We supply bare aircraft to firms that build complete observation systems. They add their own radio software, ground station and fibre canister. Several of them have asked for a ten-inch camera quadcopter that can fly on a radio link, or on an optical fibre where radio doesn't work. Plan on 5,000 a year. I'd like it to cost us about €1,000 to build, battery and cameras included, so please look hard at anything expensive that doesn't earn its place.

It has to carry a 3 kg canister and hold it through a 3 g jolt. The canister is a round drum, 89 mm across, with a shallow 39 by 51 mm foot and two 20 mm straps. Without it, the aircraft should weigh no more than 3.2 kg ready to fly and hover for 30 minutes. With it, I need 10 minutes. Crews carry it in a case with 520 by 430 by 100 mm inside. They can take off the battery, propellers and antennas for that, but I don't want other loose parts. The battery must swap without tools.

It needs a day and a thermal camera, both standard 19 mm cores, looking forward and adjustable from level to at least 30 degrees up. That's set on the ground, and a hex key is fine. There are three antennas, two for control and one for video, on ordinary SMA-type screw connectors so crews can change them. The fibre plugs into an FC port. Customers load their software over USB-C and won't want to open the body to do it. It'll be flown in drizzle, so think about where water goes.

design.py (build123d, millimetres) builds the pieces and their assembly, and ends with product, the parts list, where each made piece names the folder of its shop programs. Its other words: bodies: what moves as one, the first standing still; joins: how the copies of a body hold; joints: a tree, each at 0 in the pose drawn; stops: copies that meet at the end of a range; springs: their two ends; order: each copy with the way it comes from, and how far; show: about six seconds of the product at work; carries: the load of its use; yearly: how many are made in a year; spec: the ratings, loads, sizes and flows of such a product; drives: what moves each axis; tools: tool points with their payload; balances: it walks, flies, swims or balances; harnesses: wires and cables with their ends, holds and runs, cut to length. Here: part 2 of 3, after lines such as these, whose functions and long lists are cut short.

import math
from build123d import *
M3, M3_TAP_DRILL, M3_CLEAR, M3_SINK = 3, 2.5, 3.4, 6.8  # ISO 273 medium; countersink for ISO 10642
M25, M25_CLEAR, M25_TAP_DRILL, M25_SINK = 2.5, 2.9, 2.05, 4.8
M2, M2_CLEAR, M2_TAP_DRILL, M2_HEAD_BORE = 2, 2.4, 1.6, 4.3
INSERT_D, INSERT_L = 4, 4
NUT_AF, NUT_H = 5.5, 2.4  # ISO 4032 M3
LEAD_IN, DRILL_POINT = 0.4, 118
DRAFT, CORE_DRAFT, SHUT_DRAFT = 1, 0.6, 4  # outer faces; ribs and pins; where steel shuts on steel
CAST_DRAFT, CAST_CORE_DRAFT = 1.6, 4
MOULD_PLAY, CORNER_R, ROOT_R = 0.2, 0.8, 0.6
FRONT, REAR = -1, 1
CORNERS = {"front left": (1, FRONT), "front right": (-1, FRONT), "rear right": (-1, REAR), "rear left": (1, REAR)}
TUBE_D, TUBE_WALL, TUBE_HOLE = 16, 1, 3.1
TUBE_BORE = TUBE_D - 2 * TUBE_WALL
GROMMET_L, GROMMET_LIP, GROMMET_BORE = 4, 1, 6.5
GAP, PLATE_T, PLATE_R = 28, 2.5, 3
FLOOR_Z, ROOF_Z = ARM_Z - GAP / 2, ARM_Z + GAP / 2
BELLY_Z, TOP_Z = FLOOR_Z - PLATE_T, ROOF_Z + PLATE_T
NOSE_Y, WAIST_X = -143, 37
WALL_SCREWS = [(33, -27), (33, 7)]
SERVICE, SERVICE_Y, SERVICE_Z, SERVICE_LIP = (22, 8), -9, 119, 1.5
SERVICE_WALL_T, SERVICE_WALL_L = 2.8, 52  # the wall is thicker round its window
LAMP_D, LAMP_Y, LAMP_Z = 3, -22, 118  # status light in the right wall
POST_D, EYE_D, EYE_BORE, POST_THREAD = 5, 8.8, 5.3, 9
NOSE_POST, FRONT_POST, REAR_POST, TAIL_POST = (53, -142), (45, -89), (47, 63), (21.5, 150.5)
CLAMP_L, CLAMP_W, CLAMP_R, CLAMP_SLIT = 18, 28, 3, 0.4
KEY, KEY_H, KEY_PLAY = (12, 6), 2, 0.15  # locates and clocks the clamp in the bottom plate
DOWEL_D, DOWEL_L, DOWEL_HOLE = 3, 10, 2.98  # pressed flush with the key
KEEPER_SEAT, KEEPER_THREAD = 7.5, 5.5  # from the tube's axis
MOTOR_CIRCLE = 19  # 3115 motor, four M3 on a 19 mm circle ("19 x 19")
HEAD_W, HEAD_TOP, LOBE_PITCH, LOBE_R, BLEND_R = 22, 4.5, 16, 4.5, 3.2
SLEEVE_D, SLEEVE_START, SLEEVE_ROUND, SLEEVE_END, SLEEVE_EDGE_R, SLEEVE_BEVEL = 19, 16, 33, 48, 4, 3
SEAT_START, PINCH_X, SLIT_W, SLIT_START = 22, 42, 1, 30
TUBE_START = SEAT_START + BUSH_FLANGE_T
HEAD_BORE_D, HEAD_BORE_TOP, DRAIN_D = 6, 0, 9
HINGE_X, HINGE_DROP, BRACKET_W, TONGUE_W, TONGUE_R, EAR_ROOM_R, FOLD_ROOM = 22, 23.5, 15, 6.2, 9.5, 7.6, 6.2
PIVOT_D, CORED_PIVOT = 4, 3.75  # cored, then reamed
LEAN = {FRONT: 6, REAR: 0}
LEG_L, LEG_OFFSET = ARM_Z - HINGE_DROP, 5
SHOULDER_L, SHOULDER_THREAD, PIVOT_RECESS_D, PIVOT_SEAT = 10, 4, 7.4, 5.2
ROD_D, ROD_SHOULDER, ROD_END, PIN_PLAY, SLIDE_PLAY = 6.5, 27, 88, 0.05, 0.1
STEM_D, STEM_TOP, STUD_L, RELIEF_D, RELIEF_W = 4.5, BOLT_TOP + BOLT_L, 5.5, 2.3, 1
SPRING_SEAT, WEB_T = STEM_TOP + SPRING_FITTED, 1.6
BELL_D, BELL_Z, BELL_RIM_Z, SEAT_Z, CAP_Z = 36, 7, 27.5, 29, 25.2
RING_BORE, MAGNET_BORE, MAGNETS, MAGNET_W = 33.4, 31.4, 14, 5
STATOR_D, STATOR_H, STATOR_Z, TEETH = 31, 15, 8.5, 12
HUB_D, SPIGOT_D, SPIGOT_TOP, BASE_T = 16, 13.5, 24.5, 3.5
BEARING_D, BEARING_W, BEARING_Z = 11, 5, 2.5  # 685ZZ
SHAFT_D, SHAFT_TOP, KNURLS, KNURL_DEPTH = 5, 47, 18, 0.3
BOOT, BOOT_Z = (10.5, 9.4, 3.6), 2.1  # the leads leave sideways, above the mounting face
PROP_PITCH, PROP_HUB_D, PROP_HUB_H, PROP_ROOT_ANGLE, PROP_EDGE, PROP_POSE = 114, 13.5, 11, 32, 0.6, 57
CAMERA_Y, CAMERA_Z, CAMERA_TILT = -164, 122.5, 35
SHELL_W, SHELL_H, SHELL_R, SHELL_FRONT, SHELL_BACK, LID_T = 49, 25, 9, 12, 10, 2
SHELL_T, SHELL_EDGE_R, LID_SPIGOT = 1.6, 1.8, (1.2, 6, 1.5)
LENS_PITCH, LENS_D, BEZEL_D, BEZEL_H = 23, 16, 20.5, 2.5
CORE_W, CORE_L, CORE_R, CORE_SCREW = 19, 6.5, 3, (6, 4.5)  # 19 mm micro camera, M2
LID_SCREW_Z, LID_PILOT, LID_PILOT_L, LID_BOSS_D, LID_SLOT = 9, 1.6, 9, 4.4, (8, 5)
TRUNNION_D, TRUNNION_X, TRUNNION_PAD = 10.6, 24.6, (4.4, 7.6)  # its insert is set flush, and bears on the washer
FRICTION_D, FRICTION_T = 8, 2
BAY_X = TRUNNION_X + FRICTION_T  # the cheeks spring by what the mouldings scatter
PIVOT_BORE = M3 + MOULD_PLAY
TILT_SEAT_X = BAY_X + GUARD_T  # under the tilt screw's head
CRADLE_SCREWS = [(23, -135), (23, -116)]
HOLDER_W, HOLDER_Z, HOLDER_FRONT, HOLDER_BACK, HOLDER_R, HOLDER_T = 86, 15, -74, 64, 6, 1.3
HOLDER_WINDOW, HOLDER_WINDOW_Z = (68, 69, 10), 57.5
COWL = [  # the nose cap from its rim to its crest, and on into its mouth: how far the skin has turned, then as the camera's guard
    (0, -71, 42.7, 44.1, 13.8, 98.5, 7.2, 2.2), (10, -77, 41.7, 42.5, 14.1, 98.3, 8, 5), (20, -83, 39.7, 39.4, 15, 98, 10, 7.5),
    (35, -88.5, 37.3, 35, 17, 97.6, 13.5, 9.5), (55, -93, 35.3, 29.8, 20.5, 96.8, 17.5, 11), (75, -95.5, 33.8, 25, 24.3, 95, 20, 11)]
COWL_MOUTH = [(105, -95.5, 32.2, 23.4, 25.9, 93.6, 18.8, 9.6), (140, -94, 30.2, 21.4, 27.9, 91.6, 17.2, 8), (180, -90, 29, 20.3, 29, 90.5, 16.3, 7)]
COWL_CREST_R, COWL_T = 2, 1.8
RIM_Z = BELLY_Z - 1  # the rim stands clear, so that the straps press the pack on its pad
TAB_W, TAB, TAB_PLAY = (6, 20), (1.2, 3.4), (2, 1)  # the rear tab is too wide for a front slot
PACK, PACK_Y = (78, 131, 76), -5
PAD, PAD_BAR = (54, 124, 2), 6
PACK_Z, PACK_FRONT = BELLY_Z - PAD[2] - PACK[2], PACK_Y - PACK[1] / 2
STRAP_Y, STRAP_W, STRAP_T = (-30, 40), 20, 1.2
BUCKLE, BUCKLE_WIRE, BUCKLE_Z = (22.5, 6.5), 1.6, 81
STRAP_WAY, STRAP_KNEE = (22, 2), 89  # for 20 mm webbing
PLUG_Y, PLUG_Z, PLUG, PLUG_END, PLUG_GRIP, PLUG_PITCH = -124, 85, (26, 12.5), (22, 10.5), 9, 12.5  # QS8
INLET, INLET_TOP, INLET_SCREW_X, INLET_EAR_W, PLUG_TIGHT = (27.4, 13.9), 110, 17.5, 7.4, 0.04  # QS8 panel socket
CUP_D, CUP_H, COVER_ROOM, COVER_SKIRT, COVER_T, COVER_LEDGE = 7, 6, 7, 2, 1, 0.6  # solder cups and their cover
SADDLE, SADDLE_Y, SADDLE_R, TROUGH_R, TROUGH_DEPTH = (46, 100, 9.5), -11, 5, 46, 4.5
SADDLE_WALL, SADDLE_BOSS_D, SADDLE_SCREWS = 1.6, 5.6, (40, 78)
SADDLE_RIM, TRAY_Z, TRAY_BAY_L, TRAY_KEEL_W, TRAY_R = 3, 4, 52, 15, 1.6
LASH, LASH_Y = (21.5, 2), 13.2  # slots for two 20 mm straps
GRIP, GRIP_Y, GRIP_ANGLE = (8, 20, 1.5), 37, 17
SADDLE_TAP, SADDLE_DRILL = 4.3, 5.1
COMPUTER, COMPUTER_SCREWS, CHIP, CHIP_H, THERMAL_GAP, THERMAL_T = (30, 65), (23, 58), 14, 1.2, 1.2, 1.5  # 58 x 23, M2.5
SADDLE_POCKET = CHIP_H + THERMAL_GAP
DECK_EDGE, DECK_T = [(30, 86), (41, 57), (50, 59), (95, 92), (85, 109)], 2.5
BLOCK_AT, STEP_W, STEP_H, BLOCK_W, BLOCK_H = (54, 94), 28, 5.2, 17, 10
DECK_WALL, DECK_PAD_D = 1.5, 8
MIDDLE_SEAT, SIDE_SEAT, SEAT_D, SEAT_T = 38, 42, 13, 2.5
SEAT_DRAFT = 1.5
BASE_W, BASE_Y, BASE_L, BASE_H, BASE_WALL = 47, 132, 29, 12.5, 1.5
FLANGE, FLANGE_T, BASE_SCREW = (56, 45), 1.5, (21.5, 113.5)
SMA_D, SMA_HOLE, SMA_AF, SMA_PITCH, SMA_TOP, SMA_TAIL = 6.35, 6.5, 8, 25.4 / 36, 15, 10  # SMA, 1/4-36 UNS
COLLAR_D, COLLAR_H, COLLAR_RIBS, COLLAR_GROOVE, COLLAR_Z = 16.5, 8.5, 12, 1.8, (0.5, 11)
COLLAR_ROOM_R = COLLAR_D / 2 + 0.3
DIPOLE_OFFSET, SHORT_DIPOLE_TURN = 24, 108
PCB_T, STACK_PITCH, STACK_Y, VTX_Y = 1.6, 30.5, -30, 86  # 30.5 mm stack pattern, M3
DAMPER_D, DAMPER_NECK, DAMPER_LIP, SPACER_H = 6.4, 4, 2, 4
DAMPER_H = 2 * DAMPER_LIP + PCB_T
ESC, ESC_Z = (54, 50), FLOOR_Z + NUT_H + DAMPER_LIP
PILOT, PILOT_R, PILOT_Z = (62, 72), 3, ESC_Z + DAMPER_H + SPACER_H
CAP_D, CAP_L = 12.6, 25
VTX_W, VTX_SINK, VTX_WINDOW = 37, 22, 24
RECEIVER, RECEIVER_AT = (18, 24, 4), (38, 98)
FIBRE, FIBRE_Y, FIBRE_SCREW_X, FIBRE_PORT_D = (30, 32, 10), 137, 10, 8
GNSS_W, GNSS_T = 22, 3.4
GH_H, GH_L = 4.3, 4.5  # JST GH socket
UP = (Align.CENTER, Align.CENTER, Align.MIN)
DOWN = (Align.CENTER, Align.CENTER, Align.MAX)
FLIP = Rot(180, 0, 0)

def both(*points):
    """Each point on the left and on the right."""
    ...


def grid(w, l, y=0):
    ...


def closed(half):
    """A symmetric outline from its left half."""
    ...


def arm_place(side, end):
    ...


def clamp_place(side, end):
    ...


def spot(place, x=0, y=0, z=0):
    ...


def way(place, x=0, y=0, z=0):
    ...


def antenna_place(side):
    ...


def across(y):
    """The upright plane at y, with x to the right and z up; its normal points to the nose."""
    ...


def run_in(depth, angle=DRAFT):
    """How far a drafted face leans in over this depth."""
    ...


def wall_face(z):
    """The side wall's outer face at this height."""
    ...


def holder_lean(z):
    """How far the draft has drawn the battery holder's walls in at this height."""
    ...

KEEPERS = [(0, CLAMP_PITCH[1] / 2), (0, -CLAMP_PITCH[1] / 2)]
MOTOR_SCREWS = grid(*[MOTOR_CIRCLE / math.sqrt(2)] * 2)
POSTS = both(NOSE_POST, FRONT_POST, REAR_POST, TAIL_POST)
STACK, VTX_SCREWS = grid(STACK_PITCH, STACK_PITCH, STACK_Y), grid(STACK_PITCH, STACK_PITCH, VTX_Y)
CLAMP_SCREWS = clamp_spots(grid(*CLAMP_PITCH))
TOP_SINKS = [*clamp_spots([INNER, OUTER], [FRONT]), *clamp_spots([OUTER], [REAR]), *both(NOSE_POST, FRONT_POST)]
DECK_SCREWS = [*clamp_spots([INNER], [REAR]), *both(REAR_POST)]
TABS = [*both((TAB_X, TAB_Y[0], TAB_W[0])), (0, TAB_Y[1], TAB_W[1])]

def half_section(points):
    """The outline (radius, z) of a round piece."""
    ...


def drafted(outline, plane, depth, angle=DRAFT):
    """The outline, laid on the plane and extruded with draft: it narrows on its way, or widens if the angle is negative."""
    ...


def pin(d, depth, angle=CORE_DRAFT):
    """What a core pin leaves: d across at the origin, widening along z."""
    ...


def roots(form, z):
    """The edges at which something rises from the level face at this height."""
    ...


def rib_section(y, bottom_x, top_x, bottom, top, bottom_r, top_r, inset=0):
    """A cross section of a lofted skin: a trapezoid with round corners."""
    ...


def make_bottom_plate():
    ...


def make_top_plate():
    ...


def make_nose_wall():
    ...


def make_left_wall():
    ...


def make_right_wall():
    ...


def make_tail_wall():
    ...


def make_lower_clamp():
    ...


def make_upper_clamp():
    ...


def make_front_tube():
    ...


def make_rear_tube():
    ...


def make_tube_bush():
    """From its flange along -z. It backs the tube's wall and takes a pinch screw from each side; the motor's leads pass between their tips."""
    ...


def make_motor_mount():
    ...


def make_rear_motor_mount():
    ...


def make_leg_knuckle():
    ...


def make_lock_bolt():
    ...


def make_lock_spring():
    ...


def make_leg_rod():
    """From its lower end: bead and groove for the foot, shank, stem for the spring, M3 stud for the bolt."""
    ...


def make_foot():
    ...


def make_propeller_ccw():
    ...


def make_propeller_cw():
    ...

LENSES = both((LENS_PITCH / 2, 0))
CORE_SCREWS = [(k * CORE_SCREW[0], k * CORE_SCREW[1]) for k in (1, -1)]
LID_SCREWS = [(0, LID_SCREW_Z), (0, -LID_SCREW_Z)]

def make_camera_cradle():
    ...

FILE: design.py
def shell_form(wall):
    """The camera's housing, or with the wall the room within."""
    with BuildSketch() as rim:
        RectangleRounded(SHELL_W - 2 * wall, SHELL_H - 2 * wall, SHELL_R - wall)
    with BuildPart() as form:
        add(drafted(rim.sketch, across(SHELL_BACK), SHELL_BACK + SHELL_FRONT - wall))
        fillet(form.edges().group_by(Axis.Y)[0], CORNER_R if wall else SHELL_EDGE_R)
    return form.part


def shell_room():
    """Round the lid's screw bosses and the pads for the inserts, with the lens holes and the pilot holes."""
    depth = SHELL_BACK + SHELL_FRONT
    with BuildSketch() as bosses, Locations((0, SHELL_H / 2), (0, -SHELL_H / 2)):
        SlotCenterToCenter(SHELL_H - 2 * LID_SCREW_Z, LID_BOSS_D, rotation=90)
    with BuildSketch() as pads, Locations(*both((TRUNNION_X, 0))):
        RectangleRounded(2 * TRUNNION_PAD[0], TRUNNION_PAD[1], CORNER_R)
    with BuildPart() as room:
        add(shell_form(SHELL_T))
        add([drafted(bosses.sketch, across(SHELL_BACK), depth, -CORE_DRAFT), drafted(pads.sketch, across(SHELL_BACK - CORE_L - MOULD_PLAY), depth, -CORE_DRAFT)], mode=Mode.SUBTRACT)
        with Locations(across(-SHELL_FRONT - BEZEL_H)), Locations(*LENSES), Locations(FLIP):
            add(pin(LENS_D + 2 * MOULD_PLAY, BEZEL_H + SHELL_T + 1))
        with Locations(across(SHELL_BACK - LID_PILOT_L)), Locations(*LID_SCREWS), Locations(FLIP):
            add(pin(LID_PILOT, LID_PILOT_L))
    return room.part


def make_camera_shell():
    with BuildPart() as shell:
        add(shell_form(0))
        with Locations(across(1 - SHELL_FRONT)), Locations(*LENSES):
            Cone(BEZEL_D / 2, BEZEL_D / 2 - run_in(BEZEL_H + 1), BEZEL_H + 1, align=UP)
        with Locations(*[Pos(k * TRUNNION_X, 0, 0) * Rot(0, k * 90, 0) for k in (1, -1)]):
            Cylinder(TRUNNION_D / 2, SHELL_T, align=DOWN)
            Cylinder(INSERT_D / 2, INSERT_L + 1, align=DOWN, mode=Mode.SUBTRACT)
        add(shell_room(), mode=Mode.SUBTRACT)
        chamfer(shell.edges().group_by(Axis.Y)[0], 0.5)
    return shell.part


def make_camera_lid():
    with BuildSketch() as rim:
        RectangleRounded(SHELL_W, SHELL_H, SHELL_R)
    with BuildSketch() as spigots, Locations(*both(((SHELL_W - LID_SPIGOT[0] - MOULD_PLAY) / 2 - SHELL_T, 0))):
        Rectangle(*LID_SPIGOT[:2])
    with BuildPart() as lid:
        add(drafted(rim.sketch, across(SHELL_BACK), -LID_T))
        chamfer(lid.faces().sort_by(Axis.Y)[-1].edges(), 1)
        add(drafted(spigots.sketch, across(SHELL_BACK), LID_SPIGOT[2], SHUT_DRAFT))
        with BuildSketch(across(SHELL_BACK)):
            with Locations(*LENSES):
                RectangleRounded(*LID_SLOT, 1)
                with Locations(*CORE_SCREWS):
                    Circle(M2_CLEAR / 2)
            with Locations(*LID_SCREWS):
                Circle(M2_CLEAR / 2)
        extrude(amount=-LID_T, mode=Mode.SUBTRACT)
    return lid.part


def ring(outside, bore, height):
    with BuildPart() as piece:
        Cylinder(outside / 2, height, align=UP)
        Hole(bore / 2)
    return piece.part


def make_friction_washer():
    return ring(FRICTION_D, PIVOT_BORE, FRICTION_T)


# Battery holder

def holder_form(wall, rim=RIM_Z):
    """The tub's outside, or with its wall the room within: a drafted, rounded block with a flat front for the nose cap."""
    top, bottom = BELLY_Z + HOLDER_R, HOLDER_Z + HOLDER_R
    x, front = HOLDER_W / 2 - HOLDER_R, Plane(Pos(0, HOLDER_FRONT + wall, top) * Rot(DRAFT - 90, 0, 0))
    with BuildPart() as form:
        with BuildSketch(Plane.XY.offset(top)):
            Polygon(*closed([(x, HOLDER_FRONT - HOLDER_R), (x, HOLDER_BACK - HOLDER_R)]), align=None)
        extrude(amount=bottom - top, taper=DRAFT)
        offset(amount=HOLDER_R - wall, kind=Kind.ARC)
        split(bisect_by=front)
        if wall:
            fillet(form.faces().sort_by(Axis.Y)[0].edges(), CORNER_R)
        split(bisect_by=Plane.XY.offset(rim), keep=Keep.BOTTOM)
    return form.part


def holder_window(end, reach):
    """The opening in the front or rear wall, from inside the tub outward."""
    y = {FRONT: HOLDER_FRONT, REAR: HOLDER_BACK}[end] - end * (holder_lean(HOLDER_Z) + HOLDER_T)
    with BuildPart() as window:
        with BuildSketch(across(y)), Locations((0, HOLDER_WINDOW_Z)):
            RectangleRounded(*HOLDER_WINDOW)
        extrude(amount=-end * reach)
    return window.part


def strap_notches():
    with BuildSketch() as floors, Locations(*[(0, y) for y in STRAP_Y]):
        Rectangle(HOLDER_W + HOLDER_R, STRAP_WAY[0])
    return drafted(floors.sketch, Plane.XY.offset(STRAP_KNEE), RIM_Z - STRAP_KNEE, -SHUT_DRAFT)


def make_battery_holder():
    with BuildPart() as holder:
        add(holder_form(0))
        add([holder_form(HOLDER_T), holder_window(FRONT, HOLDER_R), holder_window(REAR, HOLDER_R)], mode=Mode.SUBTRACT)
        add(strap_notches(), mode=Mode.SUBTRACT)
        with BuildSketch(Plane.XY.offset(HOLDER_Z)):  # cooling windows
            with Locations(*both((19, sum(STRAP_Y) / 2))):
                RectangleRounded(26, 48, 6)
            with Locations((0, STRAP_Y[0] - STRAP_W / 2 - 3)):
                RectangleRounded(50, 20, 6, align=(Align.CENTER, Align.MAX))
        extrude(amount=HOLDER_T, mode=Mode.SUBTRACT)
        with BuildSketch(Plane.XY.offset(HOLDER_Z + HOLDER_T)), Locations(*[(0, y) for y in STRAP_Y]):  # ribs under the pack
            Rectangle(PACK[0] - 12, 1.1)
        extrude(amount=PACK_Z - HOLDER_Z - HOLDER_T, taper=DRAFT)
        for x, y, w in TABS:
            with Locations((x, y, RIM_Z)):
                Box(w, *TAB, align=UP)
        chamfer(holder.edges().group_by(Axis.Z)[-1].filter_by(Axis.Y), 1)
    return holder.part


def cowl_skin(rows, wall=0):
    """A stretch of the nose cap's outside, or with its wall of the inside."""
    with BuildPart() as skin:
        loft([rib_section(y + wall * math.sin(math.radians(turn)), *sizes, wall * math.cos(math.radians(turn))) for turn, y, *sizes in rows])
    return skin.part


def cowl_room():
    """The cap's hollow round the mouth's lip, and its rebate on the tub."""
    with BuildPart() as room:
        add(cowl_skin(COWL, COWL_T))
        add(cowl_skin(COWL_MOUTH, COWL_T), mode=Mode.SUBTRACT)
        add(holder_form(0, BELLY_Z))
    return room.part


def cowl_form():
    """It bulges forward from the tub, and rolls in to the mouth that the battery's leads leave by."""
    with BuildPart() as form:
        add(cowl_skin(COWL))
        add(cowl_skin(COWL_MOUTH), mode=Mode.SUBTRACT)
        fillet(form.faces().sort_by(Axis.Y)[0].edges(), COWL_CREST_R)
    return form.part


def make_battery_cap():
    with BuildPart() as cap:
        add(cowl_form())
        add(cowl_room(), mode=Mode.SUBTRACT)
    return cap.part


def make_battery_pad():
    with BuildPart() as pad:
        with BuildSketch():
            RectangleRounded(*PAD[:2], PLATE_R)
            RectangleRounded(PAD[0] - 2 * PAD_BAR, PAD[1] - 2 * PAD_BAR, PLATE_R, mode=Mode.SUBTRACT)
        extrude(amount=PAD[2])
    return pad.part


# Covers

def saddle_tray():
    """The recess within the rim: the canister's foot drops into it and is stopped all round, and its straps cross the wide bay."""
    with BuildSketch() as tray:
        Rectangle(SADDLE[0] - 2 * SADDLE_RIM, TRAY_BAY_L)
        Rectangle(TRAY_KEEL_W, SADDLE[1] - 2 * SADDLE_RIM)
        fillet(tray.vertices(), TRAY_R)
    return tray.sketch


def trough(wall):
    with BuildPart() as cut, Locations((0, 0, SADDLE[2] - TROUGH_DEPTH + TROUGH_R)):
        Cylinder(TROUGH_R + wall, SADDLE[1], rotation=(90, 0, 0))
    return cut.part


def saddle_hollow():
    """Under the saddle, round its screw bosses; it follows the tray and the trough at an even wall."""
    top = SADDLE[2] - SADDLE_WALL
    with BuildSketch() as pocket:
        RectangleRounded(SADDLE[0] - 2 * SADDLE_WALL, SADDLE[1] - 2 * SADDLE_WALL, SADDLE_R - SADDLE_WALL)
    with BuildSketch() as bosses:
        with Locations(*grid(*COMPUTER_SCREWS)):
            Circle(SADDLE_BOSS_D / 2)
        with Locations(*grid(SADDLE[0], SADDLE_SCREWS[1])):
            SlotCenterToCenter(SADDLE[0] - SADDLE_SCREWS[0], SADDLE_BOSS_D)
    with BuildSketch() as under_tray:
        Rectangle(SADDLE[0], TRAY_BAY_L + 2 * SADDLE_WALL)
        Rectangle(TRAY_KEEL_W + 2 * SADDLE_WALL, SADDLE[1])
    with BuildPart() as hollow:
        add(drafted(pocket.sketch, Plane.XY, top, CAST_CORE_DRAFT))
        add([drafted(bosses.sketch, Plane.XY, top, -CAST_CORE_DRAFT), drafted(under_tray.sketch, Plane.XY.offset(SADDLE_POCKET), top, -CAST_CORE_DRAFT),
             trough(SADDLE_WALL)], mode=Mode.SUBTRACT)
    return hollow.part


def lash_slots(side, reach=2 * SADDLE_RIM):
    with BuildSketch() as slots, Locations(*both((LASH_Y, TRAY_Z + CORNER_R + LASH[1] / 2))):
        RectangleRounded(*LASH, CORNER_R)
    return drafted(slots.sketch, Plane.YZ.offset(side * (SADDLE[0] / 2 - SADDLE_RIM - LEAD_IN)), side * reach, -CAST_CORE_DRAFT)


def saddle_form():
    with BuildSketch() as plan:
        RectangleRounded(*SADDLE[:2], SADDLE_R)
    with BuildPart() as tray:
        add(drafted(saddle_tray(), Plane.XY.offset(SADDLE[2]), TRAY_Z - SADDLE[2], CAST_CORE_DRAFT))
        fillet(tray.edges().group_by(Axis.Z)[0], ROOT_R)
    with BuildPart() as form:
        add(drafted(plan.sketch, Plane.XY, SADDLE[2], CAST_DRAFT))
        add([trough(0), tray.part], mode=Mode.SUBTRACT)
    return form.part


def saddle_casting():
    with BuildPart() as casting:
        add(saddle_form())
        add([saddle_hollow(), lash_slots(1), lash_slots(-1)], mode=Mode.SUBTRACT)
    return casting.part


def make_saddle():
    """Seat for a fibre canister, and the vision computer's heat spreader."""
    with BuildPart() as saddle:
        add(saddle_casting())
        with Locations(*grid(*COMPUTER_SCREWS), *grid(*SADDLE_SCREWS)):
            Cylinder(M25 / 2, SADDLE_TAP, align=UP, mode=Mode.SUBTRACT)
            Cylinder(M25_TAP_DRILL / 2, SADDLE_DRILL, align=UP, mode=Mode.SUBTRACT)
    return saddle.part


def make_saddle_pad():
    with BuildPart() as pad:
        with BuildSketch():
            RectangleRounded(*GRIP[:2], TRAY_R)
        extrude(amount=GRIP[2])
    return pad.part


def cover_form():
    with BuildSketch() as rim:
        RectangleRounded(*[size + 2 * (MOULD_PLAY + COVER_T) for size in INLET], 2 + COVER_T)
    with BuildPart() as form:
        add(drafted(rim.sketch, Plane.XY.offset(-COVER_SKIRT), COVER_SKIRT + COVER_ROOM + COVER_T, 3 * DRAFT))
        fillet(form.edges().group_by(Axis.Z)[-1], COVER_T)
    return form.part


def make_terminal_cover():
    """Filled with sealant and set over the battery socket's solder cups."""
    with BuildSketch() as seat:
        RectangleRounded(*[size + MOULD_PLAY for size in INLET], 2)
    with BuildPart() as room:
        add(drafted(offset(seat.sketch, -COVER_LEDGE, mode=Mode.PRIVATE), Plane.XY, COVER_ROOM))
        fillet(room.edges().group_by(Axis.Z)[-1], CORNER_R)
    with BuildPart() as cover:
        add(cover_form())
        add([room.part, drafted(seat.sketch, Plane.XY, -COVER_SKIRT, -SHUT_DRAFT)], mode=Mode.SUBTRACT)
        with BuildSketch(across(0)) as notches:
            with Locations(*both((PLUG_PITCH / 2, -COVER_SKIRT))):
                Trapezoid(CUP_D + 1, COVER_SKIRT + COVER_ROOM - 0.1, 90 - SHUT_DRAFT, align=(Align.CENTER, Align.MIN))
            fillet(notches.vertices().group_by(Axis.Y)[-1], CUP_D / 2)
        extrude(amount=-INLET[1], mode=Mode.SUBTRACT)
    return cover.part


def deck_form(wall):
    """The deck with its two stepped blocks, or with the wall the hollow for the modules."""
    with BuildSketch() as plan:
        Polygon(*closed(DECK_EDGE), align=None)
        fillet(plan.vertices(), PLATE_R)
        if wall:
            offset(amount=-wall)
            with Locations(*DECK_SCREWS):
                Circle(DECK_PAD_D / 2, mode=Mode.SUBTRACT)
    with BuildPart() as form:
        add(drafted(plan.sketch, Plane.XY, DECK_T - wall, 2 * DRAFT))
        (fillet if wall else chamfer)(form.edges().group_by(Axis.Z)[-1], CORNER_R)
        for w, h, angle in ((STEP_W, STEP_H, 2 * DRAFT), (BLOCK_W, BLOCK_H, 4 * DRAFT)):
            with BuildSketch(mode=Mode.PRIVATE) as block, Locations(*both(BLOCK_AT)):
                RectangleRounded(w - 2 * wall, w - 2 * wall, 2.5 - wall / 2)
            add(drafted(block.sketch, Plane.XY, h - wall, angle))
            (fillet if wall else chamfer)(form.edges().group_by(Axis.Z)[-1], CORNER_R)
        fillet(roots(form, DECK_T - wall) + roots(form, STEP_H - wall), ROOT_R)
    return form.part


def make_rear_deck():
    with BuildPart() as deck:
        add(deck_form(0))
        add(deck_form(DECK_WALL), mode=Mode.SUBTRACT)
        with Locations(*DECK_SCREWS):
            Hole(M3_CLEAR / 2)
    return deck.part


def antenna_seats():
    """Each seat, turned about its socket's axis so that x points downhill."""
    seats = [Plane(Pos(0, 0, -TOP_Z) * antenna_place(side)) for side in (1, 0, -1)]
    return [Plane(seat.origin, x_dir=seat.z_dir * seat.z_dir.Z - Vector(0, 0, 1), z_dir=seat.z_dir).location for seat in seats]


def round_seat(width, stretch):
    with BuildSketch() as section:
        SlotCenterToCenter(stretch, width)
    return section.sketch


def keyed_seat(width, stretch):
    with BuildSketch() as section:
        side = run_in(width, 30)
        Polygon(*closed([((stretch + side) / 2, -width / 2), (stretch / 2 + side, 0), ((stretch + side) / 2, width / 2)]), align=None)
    return section.sketch


def pedestal(seat, section, width, depth):
    """From a leaning seat both along its axis and plumb, with draft, so that the socket goes in and the mould draws."""
    fall = depth * way(seat, x=-1)[2] / way(seat, z=1)[2]
    with BuildPart() as post:
        loft([seat * section(width, SLIDE_PLAY), seat * Pos(fall / 2, 0, -depth) * section(width + 2 * run_in(abs(depth), SEAT_DRAFT), abs(fall) + SLIDE_PLAY)], ruled=True)
        split(bisect_by=Plane.XY)
    return post.part


def collar_relief(wall):
    with BuildPart() as relief, Locations(*[seat * Pos(0, 0, -wall) for seat in antenna_seats()]):
        Cone(COLLAR_ROOM_R + wall / 3, COLLAR_ROOM_R + wall / 3 + COLLAR_H, COLLAR_H, align=UP)
    return relief.part


def antenna_base_form():
    with BuildSketch() as flange, Locations((0, BASE_Y)):
        RectangleRounded(*FLANGE, 4)
    with BuildSketch() as ribs, Locations(*both((8, BASE_Y - BASE_L / 2))):
        Rectangle(2, 8)
    with BuildPart() as form:
        add(drafted(ribs.sketch, Plane.XY, BASE_H - 2))
        with BuildSketch(Plane.YZ), Locations((BASE_Y - BASE_L / 2, 0)):
            Polygon((-4, 0), (2, 0), (2, BASE_H - 2), (0.5, BASE_H - 2), align=None)
        extrude(amount=BASE_W, both=True, mode=Mode.INTERSECT)
        with BuildSketch(), Locations((0, BASE_Y)):
            RectangleRounded(BASE_W, BASE_L, 4)
        extrude(amount=BASE_H, taper=6)
        chamfer(form.edges().group_by(Axis.Z)[-1], 1.2)
        add(collar_relief(0), mode=Mode.SUBTRACT)
        add([drafted(flange.sketch, Plane.XY, FLANGE_T, 2 * DRAFT), *[pedestal(seat, round_seat, SEAT_D, BASE_H + SEAT_T) for seat in antenna_seats()]])
        fillet(roots(form, FLANGE_T), ROOT_R)
    return form.part


def antenna_base_room():
    """Leaves a full wall under each seat, with a pocket that keeps the socket's hexagon from turning."""
    with BuildPart() as room:
        with BuildSketch(), Locations((0, BASE_Y)):
            RectangleRounded(BASE_W - 2 * BASE_WALL, BASE_L - 2 * BASE_WALL, 2.5)
        extrude(amount=BASE_H - BASE_WALL, taper=6)
        fillet(room.edges().group_by(Axis.Z)[-1], CORNER_R)
        add(collar_relief(SEAT_T), mode=Mode.SUBTRACT)
        add([pedestal(seat * Pos(0, 0, -SEAT_T), keyed_seat, SMA_AF + MOULD_PLAY, BASE_H) for seat in antenna_seats()])
    return room.part


def socket_holes(side):
    """The upper (1) or lower (-1) half of each socket's hole."""
    return [pedestal(seat * Pos(0, 0, -SEAT_T / 2), round_seat, SMA_HOLE, -side * SEAT_T / 2) for seat in antenna_seats()]


def make_antenna_base():
    with BuildPart() as base:
        add(antenna_base_form())
        add([antenna_base_room(), *socket_holes(1), *socket_holes(-1)], mode=Mode.SUBTRACT)
        with Locations(*both(BASE_SCREW, TAIL_POST)):
            Hole(M3_CLEAR / 2)
    return base.part


def collar_core():
    """The hexagon turns the nut, with room for the adhesive that keeps the collar on."""
    with BuildPart() as core:
        extrude(hexagon(SMA_AF + 0.26, 0), COLLAR_H - LEAD_IN, taper=CORE_DRAFT)
    return core.part


def make_antenna_collar():
    lean = COLLAR_H * math.tan(math.radians(DRAFT))
    with BuildPart() as collar:
        Cone(COLLAR_D / 2, COLLAR_D / 2 - lean, COLLAR_H, align=UP)
        chamfer(collar.edges().group_by(Axis.Z)[-1], 0.8)
        with PolarLocations(COLLAR_D / 2, COLLAR_RIBS, 180 / COLLAR_RIBS):
            Cone(COLLAR_GROOVE / 2, COLLAR_GROOVE / 2 + lean, COLLAR_H, align=UP, mode=Mode.SUBTRACT)
        add(collar_core(), mode=Mode.SUBTRACT)
        loft([hexagon(SMA_AF - 0.2, COLLAR_H - LEAD_IN - 0.1), hexagon(SMA_AF + 2 * LEAD_IN, COLLAR_H)], mode=Mode.SUBTRACT)
    return collar.part


# Bought: motor

def make_motor_base():
    with BuildPart() as base:
        with BuildSketch():
            for turn in (45, -45):
                SlotCenterToCenter(MOTOR_CIRCLE, 6, rotation=turn)
        extrude(amount=BASE_T)
        Cylinder(HUB_D / 2, STATOR_Z, align=UP)
        Cylinder(SPIGOT_D / 2, SPIGOT_TOP, align=UP)
        with Locations((0, 0, BOOT_Z)):  # sleeve over the three leads
            Box(*BOOT, align=(Align.MAX, Align.CENTER, Align.CENTER))
        Hole(BEARING_D / 2 - 1)
        Cylinder(BEARING_D / 2, BEARING_Z + BEARING_W, align=UP, mode=Mode.SUBTRACT)
        with Locations((0, 0, SPIGOT_TOP)):
            Cylinder(BEARING_D / 2, BEARING_W, align=DOWN, mode=Mode.SUBTRACT)
        with Locations(*MOTOR_SCREWS):
            Hole(M3 / 2)
    return base.part


def make_motor_stator():
    with BuildPart() as stator:
        with BuildSketch(Plane.XY.offset(STATOR_Z)):
            Circle(STATOR_D / 2)
            Circle(STATOR_D / 2 - 1, mode=Mode.SUBTRACT)
            with PolarLocations(STATOR_D / 2, TEETH, 180 / TEETH):
                Rectangle(4, 1.8, mode=Mode.SUBTRACT)
            with PolarLocations(11.5, TEETH):
                Rectangle(7, 2.4)
            Circle(8.75)
            Circle(SPIGOT_D / 2, mode=Mode.SUBTRACT)
        extrude(amount=STATOR_H)
    return stator.part


def make_motor_winding():
    with BuildPart() as winding:
        with BuildSketch(*[Plane.YZ.rotated((0, 0, k * 360 / TEETH)).offset(9.5) for k in range(TEETH)]), Locations((0, STATOR_Z + STATOR_H / 2)):
            RectangleRounded(4.8, STATOR_H + 2.6, 1.6)
            Rectangle(2.4, STATOR_H, mode=Mode.SUBTRACT)
        extrude(amount=4.6)
        with BuildSketch(Plane.XY.offset(STATOR_Z)):  # links from coil to coil
            Circle(10.2)
            Circle(8.8, mode=Mode.SUBTRACT)
        extrude(amount=-1)
    return winding.part


def make_motor_bearing():
    return ring(BEARING_D, SHAFT_D, BEARING_W)


def make_motor_magnet_ring():
    with BuildPart() as rotor:
        with BuildSketch(Plane.XY.offset(STATOR_Z)):
            with PolarLocations(MAGNET_BORE / 2, MAGNETS):
                Rectangle(RING_BORE - MAGNET_BORE + 0.2, MAGNET_W)
            Circle(MAGNET_BORE / 2, mode=Mode.SUBTRACT)
        extrude(amount=STATOR_H)
        with BuildSketch(Plane.XY.offset(BELL_Z)):
            Circle(BELL_D / 2)
            Circle(RING_BORE / 2, mode=Mode.SUBTRACT)
        extrude(amount=CAP_Z - BELL_Z)
    return rotor.part


def make_motor_bell():
    r = BELL_D / 2
    with BuildPart() as bell:
        revolve(half_section([(SHAFT_D / 2, SPIGOT_TOP), (3.4, SPIGOT_TOP), (3.4, CAP_Z + 1), (r - 1.5, CAP_Z + 1), (r - 1.5, CAP_Z), (r, CAP_Z),
                              (r, BELL_RIM_Z - 0.6), (r - 1, BELL_RIM_Z + 0.3), (7, SEAT_Z - 0.5), (7, SEAT_Z), (SHAFT_D / 2, SEAT_Z)]), Axis.Z)
        with BuildSketch(Plane.XY.offset(CAP_Z)) as windows:
            Circle(r - 2.5)
            Circle(8.5, mode=Mode.SUBTRACT)
            with PolarLocations(r / 2, 6):
                Rectangle(r, 2.6, mode=Mode.SUBTRACT)
            fillet(windows.vertices(), 1.2)
        extrude(amount=SEAT_Z - CAP_Z, mode=Mode.SUBTRACT)
        with BuildSketch(Plane.XY.offset(SEAT_Z)), PolarLocations(5.5, KNURLS):  # knurl that drives the propeller
            Rectangle(3.6, 0.7)
        extrude(amount=-KNURL_DEPTH, mode=Mode.SUBTRACT)
    return bell.part

def make_motor_shaft():
    """With the washer and screw that retain the bell."""
    r = SHAFT_D / 2
    with BuildPart() as shaft:
        revolve(half_section([(0, 0), (2, 0), (2.8, 1.5), (3.4, 1.5), (3.4, BEARING_Z), (r, BEARING_Z), (r, SHAFT_TOP - 0.5), (r - 0.5, SHAFT_TOP), (0, SHAFT_TOP)]), Axis.Z)
    return shaft.part


# Bought: antennas

def hexagon(af, z):
    with BuildSketch(Plane.XY.offset(z)) as section:
        RegularPolygon(af / 2, 6, major_radius=False)
    return section.sketch


def make_antenna_socket():
    with BuildPart() as socket:
        extrude(hexagon(SMA_AF, -SEAT_T), -2)
        revolve(half_section([(0, -SMA_TAIL), (1.5, -SMA_TAIL), (1.5, -SEAT_T - 1), (SMA_D / 2, -SEAT_T - 1), (SMA_D / 2, SMA_TOP), (0, SMA_TOP)]), Axis.Z)
    return socket.part


def make_socket_nut():
    with BuildPart() as nut:
        extrude(hexagon(SMA_AF, 0), COLLAR_Z[0] + COLLAR_H)
        Hole(SMA_D / 2)
    return nut.part


def sma_plug():
    with BuildPart() as plug:
        extrude(hexagon(SMA_AF, COLLAR_Z[1]), COLLAR_H)
        Cylinder(SMA_D / 2, SMA_TOP, align=UP, mode=Mode.SUBTRACT)
    return plug.part


def make_video_antenna():
    start = COLLAR_Z[1] + COLLAR_H
    with BuildPart() as antenna:
        add(sma_plug())
        with BuildSketch(Plane.XZ):
            with BuildLine():
                Polyline((0, 197), (0, start), (3.5, start), (3.3, 30), (2.3, 42), (2.3, 169), (3.6, 170))
                Spline((3.6, 170), (5.5, 175), (11, 177.5), (15, 179))
                Spline((15, 179), (17, 183), (15.8, 190), (12.5, 195))
                Spline((12.5, 195), (7, 196.6), (0, 197), tangents=((-1, 0.5), (-1, 0)))
            make_face()
        revolve(axis=Axis.Z)
    return antenna.part


def dipole(stalk_d, height, span):
    """A stalk that turns over into a T, whose two rods lie beside it."""
    bend, start = 13, COLLAR_Z[1] + COLLAR_H
    with BuildPart() as antenna:
        add(sma_plug())
        with Locations((0, 0, start)):
            Cylinder(stalk_d / 2, height - bend - start - 2, align=UP)
        with BuildLine(Plane.XZ) as elbow:
            FilletPolyline((0, height - bend - 5), (0, height), (bend + 2, height), radius=bend)
        with BuildSketch(Plane.XY.offset(height - bend - 5)):
            Circle(3.7)
        sweep(path=elbow.line)
        with BuildSketch(Plane.XZ) as tee:
            with Locations((DIPOLE_OFFSET, height)):
                Polygon((4, -14), (4, 14), (-4, 14), (-4, 8), (-12, 4.5), (-12, -4.5), (-4, -8), (-4, -14), align=None)
            fillet(tee.vertices(), 2)
        extrude(amount=4, both=True)
        with Locations((DIPOLE_OFFSET, 0, height)):
            Cylinder(1.4, span)
            with Locations((0, 0, span / 2 - 8), (0, 0, 8 - span / 2)):
                Cylinder(2.1, 16)
    return antenna.part


def make_long_dipole():
    return dipole(5.5, 162, 287)


def make_short_dipole():
    return dipole(4.8, 135, 139)


# Bought: electrics

def gh_width(pins):
    return 3.25 + 1.25 * pins


def make_camera_core():
    front = -SHELL_FRONT - BEZEL_H + 1.5
    with BuildPart() as core:
        with BuildSketch(across(SHELL_BACK)):
            RectangleRounded(CORE_W, CORE_W, CORE_R)
        extrude(amount=CORE_L)
        with Locations(across(SHELL_BACK)):
            Cylinder(LENS_D / 2, SHELL_BACK - front, align=UP)
            Box(5.5, 3, LID_T, align=DOWN)
            with Locations(*CORE_SCREWS):
                Cylinder(M2 / 2, 4, align=UP, mode=Mode.SUBTRACT)
    return core.part


def make_camera_lens():
    with BuildPart() as lens:
        with BuildSketch(Plane.XZ):
            with BuildLine():
                Polyline((0, 1.6), (0, 0), (7, 0), (7, 1.3), (6.2, 1.3), (4.2, 0.5), (3.5, 0.5))
                RadiusArc((0, 1.6), (3.5, 0.5), 6.5)
            make_face()
        revolve(axis=Axis.Z)
    return lens.part


def make_speed_controller():
    with BuildPart() as esc:
        with BuildSketch():
            RectangleRounded(*ESC, 2)
            with GridLocations(STACK_PITCH, STACK_PITCH, 2, 2):
                Circle(DAMPER_NECK / 2, mode=Mode.SUBTRACT)
        extrude(amount=PCB_T)
        with Locations((0, 0, -1)), GridLocations(8, 8, 6, 2):  # transistors on both faces
            Box(5, 6, PCB_T + 2, align=UP)
        with Locations((0, 0, PCB_T + 1)):
            Box(48, 18, 1, align=UP)
            with GridLocations(3.6, 0, 14, 1):
                Box(1.2, 18, 3.5, align=UP)
        with Locations((0, (ESC[1] - GH_L) / 2, PCB_T)):
            Box(gh_width(10), GH_L, GH_H, align=UP)
    return esc.part


def make_capacitor():
    with BuildPart() as capacitor:
        Cylinder(CAP_D / 2, CAP_L, align=UP)
        fillet(capacitor.edges().filter_by(GeomType.CIRCLE), 0.8)
        with Locations(*both((2.5, 0))):
            Box(0.6, 0.6, 7, align=DOWN)
    return capacitor.part


def make_autopilot_board():
    with BuildPart() as board:
        with BuildSketch():
            RectangleRounded(*PILOT, PILOT_R)
            with GridLocations(STACK_PITCH, STACK_PITCH, 2, 2):
                Circle(DAMPER_NECK / 2, mode=Mode.SUBTRACT)
        extrude(amount=PCB_T)
    return board.part


def make_video_transmitter():
    with BuildPart() as vtx:
        with BuildSketch():
            RectangleRounded(VTX_W, VTX_W, 3)
            with GridLocations(STACK_PITCH, STACK_PITCH, 2, 2):
                Circle(1.6, mode=Mode.SUBTRACT)
        extrude(amount=PCB_T)
        Box(VTX_SINK, VTX_SINK, 1.5, align=DOWN)
        with GridLocations(3, 0, 8, 1):
            Box(1, VTX_SINK, 11, align=DOWN)
        with Locations((0, 0, PCB_T)):
            Box(22, 20, 2.5, align=UP)
            with Locations((0, (GH_L - VTX_W) / 2)):
                Box(gh_width(3), GH_L, GH_H, align=UP)
            with Locations((0, VTX_W / 2 - 3)):
                Cylinder(1, 1.2, align=UP)
    return vtx.part


def make_receiver():
    with BuildPart() as receiver:
        Box(*RECEIVER, align=UP)
        with Locations((0, (GH_L - RECEIVER[1]) / 2, RECEIVER[2])):
            Box(gh_width(4), GH_L, GH_H, align=UP)
        with Locations(*both((5, RECEIVER[1] / 2 - 3, RECEIVER[2]))):
            Cylinder(1, 1.2, align=UP)
    return receiver.part


def make_fibre_interface():
    with BuildPart() as unit:
        Box(*FIBRE, align=UP)
        fillet(unit.edges().filter_by(Axis.Z), 2)
        with Locations(across(FIBRE[1] / 2)), Locations((0, FIBRE[2] / 2)):
            Cylinder(FIBRE_PORT_D / 2, 11, align=DOWN)
            Cylinder(1.25, 11, align=DOWN, mode=Mode.SUBTRACT)  # FC ferrule, 2.5 mm
        with Locations(*both((FIBRE_SCREW_X, 0))):
            Cylinder(M3 / 2, 5, align=UP, mode=Mode.SUBTRACT)
    return unit.part


def make_vision_computer():
    with BuildPart() as computer:
        with BuildSketch():
            RectangleRounded(*COMPUTER, 3)
            with Locations(*grid(*COMPUTER_SCREWS)):
                Circle(M25_CLEAR / 2, mode=Mode.SUBTRACT)
        extrude(amount=-PCB_T)
        Box(CHIP, CHIP, CHIP_H, align=UP)
        with Locations((0, 17)):
            Box(14, 10, 1, align=UP)
        with Locations((0, (GH_L - COMPUTER[1]) / 2, -PCB_T)):
            Box(gh_width(7), GH_L, GH_H, align=DOWN)
    return computer.part


def make_thermal_pad():
    with BuildPart() as pad:
        Box(CHIP, CHIP, THERMAL_T, align=UP)
    return pad.part


def make_satellite_receiver():
    with BuildPart() as unit:
        Box(GNSS_W, GNSS_W, GNSS_T, align=UP)
        Box(12, 12, GNSS_T + 4, align=UP)
        for pins, y in ((6, -4), (4, 4)):
            with Locations((0, y)):
                Box(gh_width(pins), GH_H, GH_L, align=DOWN)
    return unit.part


def make_compass():
    with BuildPart() as unit:
        Box(GNSS_W, GNSS_W, PCB_T, align=UP)
        Box(10, 10, PCB_T + 6, align=UP)
        Box(gh_width(4), GH_H, GH_L, align=DOWN)
    return unit.part


def make_battery():
    with BuildPart() as pack:
        Box(*PACK, align=UP)
        fillet(pack.edges(), 5)
        with Locations((0, PACK[1] / 2, PACK[2] / 2)):  # JST XH balance socket, behind the holder's rear window
            Box(20, 10, 5.9, mode=Mode.SUBTRACT)
    return pack.part


def make_battery_plug():
    with BuildPart() as plug:
        for z, size in ((0, PLUG_END), (PLUG_GRIP / 2, PLUG), (PLUG_GRIP, PLUG)):
            with BuildSketch(Plane.XY.offset(z)):
                RectangleRounded(*size, 3)
        loft(ruled=True)
        with BuildSketch(Plane.XY.offset(PLUG_GRIP)):
            RectangleRounded(PLUG[0] - 2 + PLUG_TIGHT, PLUG[1] - 2 + PLUG_TIGHT, 2)
        extrude(amount=10)
    return plug.part


def make_battery_socket():
    mouth = PLUG_Z + PLUG_GRIP - FLOOR_Z
    with BuildPart() as socket:
        with BuildSketch():
            SlotCenterToCenter(2 * INLET_SCREW_X, INLET_EAR_W)
        extrude(amount=4)
        with BuildSketch(Plane.XY.offset(mouth)):
            RectangleRounded(*INLET, 2)
        extrude(amount=INLET_TOP - FLOOR_Z - mouth)
        with BuildSketch(Plane.XY.offset(mouth)):
            RectangleRounded(PLUG[0] - 2, PLUG[1] - 2, 2)
        extrude(amount=10, mode=Mode.SUBTRACT)
        with Locations(*both((PLUG_PITCH / 2, 0, INLET_TOP - FLOOR_Z))):
            Cylinder(CUP_D / 2, CUP_H, align=UP)
        with Locations(*both((INLET_SCREW_X, 0))):
            Hole(M3 / 2)
    return socket.part


def make_service_cover():
    """From the wall's outer face along -z."""
    wall = SERVICE_WALL_T - 2 * run_in(ROOF_Z - SERVICE_Z, CORE_DRAFT)
    with BuildPart() as cover:
        for z, lip, height in ((0, SERVICE_LIP, 1), (0, 0, -wall), (-wall, 0.5, -1)):
            with BuildSketch(Plane.XY.offset(z)):
                SlotOverall(SERVICE[0] + 2 * lip, SERVICE[1] + 2 * lip, rotation=90)
            extrude(amount=height)
        chamfer(cover.edges().group_by(Axis.Z)[0] + cover.edges().group_by(Axis.Z)[-1], 0.6)
    return cover.part


def make_light_pipe():
    r = LAMP_D / 2
    with BuildPart() as pipe:
        revolve(half_section([(0, -4), (r - LEAD_IN, -4), (r, LEAD_IN - 4), (r, 0), (2, 0), (1.6, 0.6), (0, 0.6)]), Axis.Z)
    return pipe.part


def make_tube_grommet():
    with BuildPart() as grommet:
        Cylinder(TUBE_BORE / 2 + 0.15, GROMMET_L, align=UP)
        chamfer(grommet.edges().group_by(Axis.Z)[-1], LEAD_IN)
        Cylinder(TUBE_D / 2 - 0.2, GROMMET_LIP, align=DOWN)
        Hole(GROMMET_BORE / 2)
    return grommet.part


def make_strap():
    """Round the holder, steeply up to the bottom plate's edges, and across the plate under the side walls."""
    x = HOLDER_W / 2
    with BuildSketch() as inside:
        Polygon(*closed([(x - holder_lean(HOLDER_Z), HOLDER_Z), (x - holder_lean(STRAP_KNEE), STRAP_KNEE), (WAIST_X, BELLY_Z), (WAIST_X, FLOOR_Z)]), align=None)
        fillet(inside.vertices().group_by(Axis.Y)[0], HOLDER_R)
    with BuildPart() as strap:
        with BuildSketch(Plane.XZ):
            add(inside.sketch)
            offset(amount=STRAP_T)
            add(inside.sketch, mode=Mode.SUBTRACT)
        extrude(amount=STRAP_W / 2, both=True)
    return strap.part


def make_buckle():
    with BuildPart() as buckle:
        with BuildSketch(Plane.YZ.offset(BUCKLE_WIRE / 2), mode=Mode.PRIVATE) as loop:
            RectangleRounded(*BUCKLE, 2)
        with BuildSketch(Plane.XZ), Locations((BUCKLE_WIRE / 2, BUCKLE[1] / 2)):
            Circle(BUCKLE_WIRE / 2)
        sweep(path=loop.sketch.wire())
    return buckle.part


# Bought: fasteners

def screw(head, d, length, key):
    """head: its outline (radius, z) from the shank outward and up."""
    top = head[-1][1]
    with BuildPart() as piece:
        revolve(half_section([(0, -length), (0.4 * d, -length), (d / 2, 0.1 * d - length), *head, (0, top)]), Axis.Z)
        extrude(hexagon(key, top), -0.35 * d, mode=Mode.SUBTRACT)
    return piece.part


def make_button_screw(length):
    return screw([(1.5, 0), (2.85, 0), (2.85, 0.3), (2.3, 1.1), (1.3, 1.65)], M3, length, 2)


def make_sunk_screw(length):
    return screw([(1.5, -1.86), (3.36, 0)], M3, length, 2)


def make_cap_screw(d, length):
    head, key = {M2: (3.8, 1.5), M25: (4.5, 2), M3: (5.5, 2.5)}[d]
    return screw([(d / 2, 0), (head / 2, 0), (head / 2, d)], d, length, key)


def make_lid_screw():
    return screw([(1.1, 0), (2.1, 0), (2.1, 1), (1.4, 1.8)], 2.2, 6.5, 1.5)


def make_wall_screw():
    return screw([(M25 / 2, -1.1), (2.35, 0)], M25, 8, 1.5)


def make_shoulder_screw(shoulder):
    r = PIVOT_D / 2 - 0.02
    return screw([(1.5, -shoulder), (r, -shoulder), (r, 0), (3.5, 0), (3.5, 2.2)], M3, shoulder + SHOULDER_THREAD, 2.5)


def make_nut(d, af, height, collar=0):
    with BuildPart() as nut:
        extrude(hexagon(af, 0), height)
        if collar:
            with Locations((0, 0, height)):
                Cone(0.47 * af, 0.4 * af, collar, align=UP)
        Hole(d / 2)
    return nut.part


def make_insert():
    with BuildPart() as insert:
        Cylinder(INSERT_D / 2, INSERT_L, align=DOWN)
        Hole(M3 / 2)
    return insert.part


def make_standoff():
    with BuildPart() as post:
        Cylinder(POST_D / 2, GAP, align=UP)
        with Locations((0, 0, 0), (0, 0, GAP)):
            Cylinder(M3 / 2, 2 * POST_THREAD, mode=Mode.SUBTRACT)
    return post.part


def make_damper():
    r, neck = DAMPER_D / 2, DAMPER_NECK / 2
    with BuildPart() as damper:
        revolve(half_section([(M3 / 2, 0), (r, 0), (r, DAMPER_LIP), (neck, DAMPER_LIP), (neck, DAMPER_LIP + PCB_T), (r, DAMPER_LIP + PCB_T), (r, DAMPER_H), (M3 / 2, DAMPER_H)]), Axis.Z)
    return damper.part


def make_dowel():
    with BuildPart() as dowel:
        Cylinder(DOWEL_D / 2, DOWEL_L, align=UP)
        chamfer(dowel.edges().filter_by(GeomType.CIRCLE), 0.3)
    return dowel.part


# Assembly

ARMS = [arm_place(*c) for c in CORNERS.values()]
CLAMPS = [clamp_place(*c) for c in CORNERS.values()]
MOTORS = [arm * Pos(0, 0, HEAD_TOP) for arm in ARMS]
SENSE = [-side * end for side, end in CORNERS.values()]  # 1: anticlockwise from above
PROPS = [Pos(*spot(motor, z=SEAT_Z)) * Rot(0, 0, sense * PROP_POSE) for motor, sense in zip(MOTORS, SENSE)]
LEGS = [arm * Pos(-HINGE_X, 0, -HINGE_DROP) * Rot(0, -LEAN[end], 0) for arm, (_, end) in zip(ARMS, CORNERS.values())]
ANTENNAS = [antenna_place(1), antenna_place(0), antenna_place(-1)]
SOCKET_SEATS = [Pos(0, 0, TOP_Z) * seat for seat in antenna_seats()]
ANTENNA_PLUGS = [ANTENNAS[0], ANTENNAS[1], ANTENNAS[2] * Rot(0, 0, SHORT_DIPOLE_TURN)]
CAMERA = Pos(0, CAMERA_Y, CAMERA_Z)
TRUNNIONS = [CAMERA * Rot(0, side * 90, 0) for side in (1, -1)]
LID_BACK = CAMERA * Pos(0, SHELL_BACK + LID_T, 0)
GRIPS = [Pos(0, SADDLE_Y + y, TOP_Z + SADDLE[2] - TROUGH_DEPTH + TROUGH_R) * Rot(0, angle, 0) * Pos(0, 0, -TROUGH_R) for angle, y in both((GRIP_ANGLE, -GRIP_Y), (GRIP_ANGLE, GRIP_Y))]
DAMPER_Z = (ESC_Z - DAMPER_LIP, PILOT_Z - DAMPER_LIP)
VTX_Z = FLOOR_Z + NUT_H

if __name__ == "__main__":
    lower_clamp, upper_clamp, front_tube, rear_tube = make_lower_clamp(), make_upper_clamp(), make_front_tube(), make_rear_tube()
    mount, rear_mount, bush, grommet = make_motor_mount(), make_rear_motor_mount(), make_tube_bush(), make_tube_grommet()
    knuckle, rod, foot, pivot_screw = make_leg_knuckle(), make_leg_rod(), make_foot(), make_shoulder_screw(SHOULDER_L)
    lock_bolt, lock_spring, saddle_pad, wall_screw, keeper_screw = make_lock_bolt(), make_lock_spring(), make_saddle_pad(), make_wall_screw(), make_cap_screw(M2, 12)
    base, stator, winding, bearing = make_motor_base(), make_motor_stator(), make_motor_winding(), make_motor_bearing()
    magnet_ring, bell, shaft = make_motor_magnet_ring(), make_motor_bell(), make_motor_shaft()
    propeller_ccw, propeller_cw, propeller_nut = make_propeller_ccw(), make_propeller_cw(), make_nut(SHAFT_D, 8, 4.7, 1.5)
    core, lens, friction_washer, lid_screw = make_camera_core(), make_camera_lens(), make_friction_washer(), make_lid_screw()
    collar, antenna_socket, socket_nut = make_antenna_collar(), make_antenna_socket(), make_socket_nut()
    strap, buckle, standoff, damper, dowel = make_strap(), make_buckle(), make_standoff(), make_damper(), make_dowel()
    nut, lock_nut = make_nut(M3, NUT_AF, NUT_H), make_nut(M3, NUT_AF, NUT_H, 1.6)
    insert, spacer = make_insert(), ring(6, 3.2, SPACER_H)
    button = {length: make_button_screw(length) for length in (6, 8, 10, 12)}
    sunk = {length: make_sunk_screw(length) for length in (8, 25)}
    motor_screw, saddle_screw, computer_screw, core_screw = make_cap_screw(M3, 8), make_cap_screw(M25, 6), make_cap_screw(M25, 5), make_cap_screw(M2, 5)

    assembly = Compound(children=[
        Pos(0, 0, BELLY_Z) * make_bottom_plate(),  # Bottom plate-1
        Pos(0, 0, ROOF_Z) * make_top_plate(),  # Top plate-1
        Pos(0, 0, FLOOR_Z) * make_nose_wall(),  # Nose wall-1
        Pos(0, 0, FLOOR_Z) * make_left_wall(),  # Left wall-1
        Pos(0, 0, FLOOR_Z) * make_right_wall(),  # Right wall-1
        Pos(0, 0, FLOOR_Z) * make_tail_wall(),  # Tail wall-1
        Pos(wall_face(SERVICE_Z), SERVICE_Y, SERVICE_Z) * Rot(0, 90, 0) * make_service_cover(),  # Service cover-1
        Pos(-wall_face(LAMP_Z), LAMP_Y, LAMP_Z) * Rot(0, -90, 0) * make_light_pipe(),  # Light pipe-1
        *[Pos(*p, TOP_Z) * wall_screw for p in both(*WALL_SCREWS)],  # Wall screw
        *[Pos(*p, FLOOR_Z) * standoff for p in POSTS],  # Standoff
        *[Pos(*p, BELLY_Z) * FLIP * sunk[8] for p in POSTS],  # Standoff screw
        *[Pos(*p, TOP_Z) * sunk[8] for p in TOP_SINKS],  # Top screw
        *[place * lower_clamp for place in CLAMPS],  # Lower clamp
        *[place * upper_clamp for place in CLAMPS],  # Upper clamp
        *[place * Pos(0, 0, -GAP / 2 - KEY_H) * dowel for place in CLAMPS],  # Dowel
        *[place * Pos(*p, KEEPER_SEAT) * keeper_screw for place in CLAMPS for p in KEEPERS],  # Keeper screw
        *[Pos(*p, BELLY_Z) * FLIP * sunk[25] for p in CLAMP_SCREWS],  # Clamp screw
        *[place * Pos(-TUBE_START, 0, 0) * front_tube for place in ARMS[:2]],  # Front tube
        *[place * Pos(-TUBE_START, 0, 0) * rear_tube for place in ARMS[2:]],  # Rear tube
        *[place * Pos(-SEAT_START, 0, 0) * Rot(0, 90, 0) * bush for place in ARMS],  # Tube bush
        *[place * Pos(-CLAMP_L / 2, 0, 0) * Rot(0, 90, 0) * grommet for place in CLAMPS],  # Tube grommet
        *[place * mount for place in ARMS[:2]],  # Motor mount
        *[place * rear_mount for place in ARMS[2:]],  # Rear motor mount
        *[place * Rot(turn, 0, 0) * Pos(-PINCH_X, 0, SLEEVE_D / 2) * button[6] for place in ARMS for turn in (0, 180)],  # Pinch screw
        *[place * base for place in MOTORS],  # Motor base
        *[place * stator for place in MOTORS],  # Motor stator
        *[place * winding for place in MOTORS],  # Motor winding
        *[place * Pos(0, 0, z) * bearing for place in MOTORS for z in (BEARING_Z, SPIGOT_TOP - BEARING_W)],  # Motor bearing
        *[place * magnet_ring for place in MOTORS],  # Motor magnet ring
        *[place * bell for place in MOTORS],  # Motor bell
        *[place * shaft for place in MOTORS],  # Motor shaft
        *[place * Pos(*p, HEAD_BORE_TOP) * FLIP * motor_screw for place in ARMS for p in MOTOR_SCREWS],  # Motor screw
        *[place * propeller_ccw for place in PROPS[0::2]],  # Propeller CCW
        *[place * propeller_cw for place in PROPS[1::2]],  # Propeller CW
        *[place * Pos(0, 0, PROP_HUB_H) * propeller_nut for place in PROPS],  # Propeller nut
        *[place * knuckle for place in LEGS],  # Leg knuckle
        *[place * Pos(LEG_OFFSET, 0, -ROD_END) * rod for place in LEGS],  # Leg rod
        *[place * Pos(LEG_OFFSET, 0, -LEG_L) * foot for place in LEGS],  # Foot
        *[place * Pos(0, -PIVOT_SEAT, 0) * Rot(90, 0, 0) * pivot_screw for place in LEGS],  # Pivot screw
        *[place * Pos(0, SHOULDER_L - PIVOT_SEAT, 0) * Rot(-90, 0, 0) * lock_nut for place in LEGS],  # Pivot nut
        *[place * Pos(LEG_OFFSET, 0, -STEM_TOP) * lock_bolt for place in LEGS],  # Lock bolt
        *[place * Pos(LEG_OFFSET, 0, -SPRING_SEAT) * lock_spring for place in LEGS],  # Lock spring
        Pos(0, 0, 0) * make_camera_cradle(),  # Camera cradle-1
        *[Pos(*p, BELLY_Z) * insert for p in both(*CRADLE_SCREWS)],  # Cradle insert
        *[Pos(*p, FLOOR_Z) * button[6] for p in both(*CRADLE_SCREWS)],  # Cradle screw
        CAMERA * make_camera_shell(),  # Camera shell-1
        CAMERA * make_camera_lid(),  # Camera lid-1
        CAMERA * Pos(*LENSES[1]) * core,  # Day camera-1
        CAMERA * Pos(*LENSES[0]) * core,  # Thermal camera-1
        CAMERA * Pos(LENSES[1][0], 1.5 - SHELL_FRONT - BEZEL_H) * Rot(90, 0, 0) * lens,  # Day lens-1
        CAMERA * Pos(LENSES[0][0], 1.5 - SHELL_FRONT - BEZEL_H) * Rot(90, 0, 0) * lens,  # Thermal lens-1
        *[LID_BACK * Pos(x + u, 0, z) * Rot(-90, 0, 0) * core_screw for x, _ in LENSES for u, z in CORE_SCREWS],  # Core screw
        *[LID_BACK * Pos(x, 0, z) * Rot(-90, 0, 0) * lid_screw for x, z in LID_SCREWS],  # Lid screw
        *[place * Pos(0, 0, TRUNNION_X) * insert for place in TRUNNIONS],  # Tilt insert
        *[place * Pos(0, 0, BAY_X - FRICTION_T) * friction_washer for place in TRUNNIONS],  # Friction washer
        *[place * Pos(0, 0, TILT_SEAT_X) * button[8] for place in TRUNNIONS],  # Tilt screw
        Pos(0, PLUG_Y, FLOOR_Z) * make_battery_socket(),  # Battery socket-1
        Pos(0, PLUG_Y, INLET_TOP) * make_terminal_cover(),  # Terminal cover-1
        *[Pos(*p, BELLY_Z) * FLIP * button[6] for p in both((INLET_SCREW_X, PLUG_Y))],  # Socket screw
        *[Pos(*p, BELLY_Z) * FLIP * sunk[25] for p in STACK],  # Stack screw
        *[Pos(*p, FLOOR_Z) * nut for p in STACK + VTX_SCREWS],  # Nut
        *[Pos(*p, z) * damper for z in DAMPER_Z for p in STACK],  # Damper
        *[Pos(*p, DAMPER_Z[0] + DAMPER_H) * spacer for p in STACK],  # Stack spacer
        *[Pos(*p, DAMPER_Z[1] + DAMPER_H) * lock_nut for p in STACK],  # Stack nut
        Pos(0, STACK_Y, ESC_Z) * make_speed_controller(),  # Speed controller-1
        Pos(0, STACK_Y - ESC[1] / 2 - 3, FLOOR_Z + CAP_D / 2) * Rot(90, 0, 0) * make_capacitor(),  # Capacitor-1
        Pos(0, STACK_Y, PILOT_Z) * make_autopilot_board(),  # Autopilot board-1
        Pos(0, VTX_Y, VTX_Z) * make_video_transmitter(),  # Video transmitter-1
        *[Pos(*p, BELLY_Z) * FLIP * button[12] for p in VTX_SCREWS],  # Transmitter screw
        *[Pos(*p, VTX_Z + PCB_T) * lock_nut for p in VTX_SCREWS],  # Transmitter nut
        Pos(*RECEIVER_AT, FLOOR_Z) * make_receiver(),  # Receiver-1
        Pos(0, FIBRE_Y, FLOOR_Z) * make_fibre_interface(),  # Fibre interface-1
        *[Pos(*p, BELLY_Z) * FLIP * button[6] for p in both((FIBRE_SCREW_X, FIBRE_Y))],  # Interface screw
        Pos(0, SADDLE_Y, TOP_Z) * make_saddle(),  # Saddle-1
        *[place * saddle_pad for place in GRIPS],  # Saddle pad
        *[Pos(*p, ROOF_Z) * FLIP * saddle_screw for p in grid(*SADDLE_SCREWS, SADDLE_Y)],  # Saddle screw
        Pos(0, SADDLE_Y, TOP_Z) * make_vision_computer(),  # Vision computer-1
        Pos(0, SADDLE_Y, TOP_Z + CHIP_H) * make_thermal_pad(),  # Thermal pad-1
        *[Pos(*p, TOP_Z - PCB_T) * FLIP * computer_screw for p in grid(*COMPUTER_SCREWS, SADDLE_Y)],  # Computer screw
        Pos(-BLOCK_AT[0], BLOCK_AT[1], TOP_Z) * make_satellite_receiver(),  # Satellite receiver-1
        Pos(*BLOCK_AT, TOP_Z) * make_compass(),  # Compass-1
        Pos(0, 0, TOP_Z) * make_rear_deck(),  # Rear deck-1
        *[Pos(*p, TOP_Z + DECK_T) * button[10] for p in DECK_SCREWS],  # Deck screw
        Pos(0, 0, TOP_Z) * make_antenna_base(),  # Antenna base-1
        *[Pos(*p, TOP_Z + FLANGE_T) * button[10] for p in both(BASE_SCREW, TAIL_POST)],  # Base screw
        *[Pos(*p, ROOF_Z) * FLIP * lock_nut for p in both(BASE_SCREW)],  # Base nut
        *[place * antenna_socket for place in SOCKET_SEATS[::2]],  # Antenna socket
        SOCKET_SEATS[1] * antenna_socket,  # Video antenna socket-1
        *[place * socket_nut for place in ANTENNAS],  # Socket nut
        *[place * Pos(0, 0, z) * collar for places, z in zip((ANTENNAS, ANTENNA_PLUGS), COLLAR_Z) for place in places],  # Antenna collar
        ANTENNA_PLUGS[0] * make_long_dipole(),  # Long dipole-1
        ANTENNA_PLUGS[1] * make_video_antenna(),  # Video antenna-1
        ANTENNA_PLUGS[2] * make_short_dipole(),  # Short dipole-1
        Pos(0, PACK_Y, BELLY_Z - PAD[2]) * make_battery_pad(),  # Battery pad-1
        Pos(0, PACK_Y, PACK_Z) * make_battery(),  # Battery-1
        Pos(0, 0, 0) * make_battery_holder(),  # Battery holder-1
        Pos(0, 0, 0) * make_battery_cap(),  # Battery cap-1
        *[Pos(0, y, 0) * strap for y in STRAP_Y],  # Strap
        *[Pos(HOLDER_W / 2 - holder_lean(BUCKLE_Z) + STRAP_T, y, BUCKLE_Z) * Rot(0, DRAFT, 0) * buckle for y in STRAP_Y],  # Buckle
        Pos(0, PLUG_Y, PLUG_Z) * make_battery_plug(),  # Battery plug-1
    ])


# Product

def copies(piece, count, first=1):
    return [f"{piece}-{k}" for k in range(first, first + count)]


def made(folder, material, finish):
    return {"folder": folder, "material": material, "finish": finish}


def unit(name, material, finish, grams, *threads):
    return {"bought": name, "material": material, "finish": finish, "grams": grams, **({"threads": list(threads)} if threads else {})}
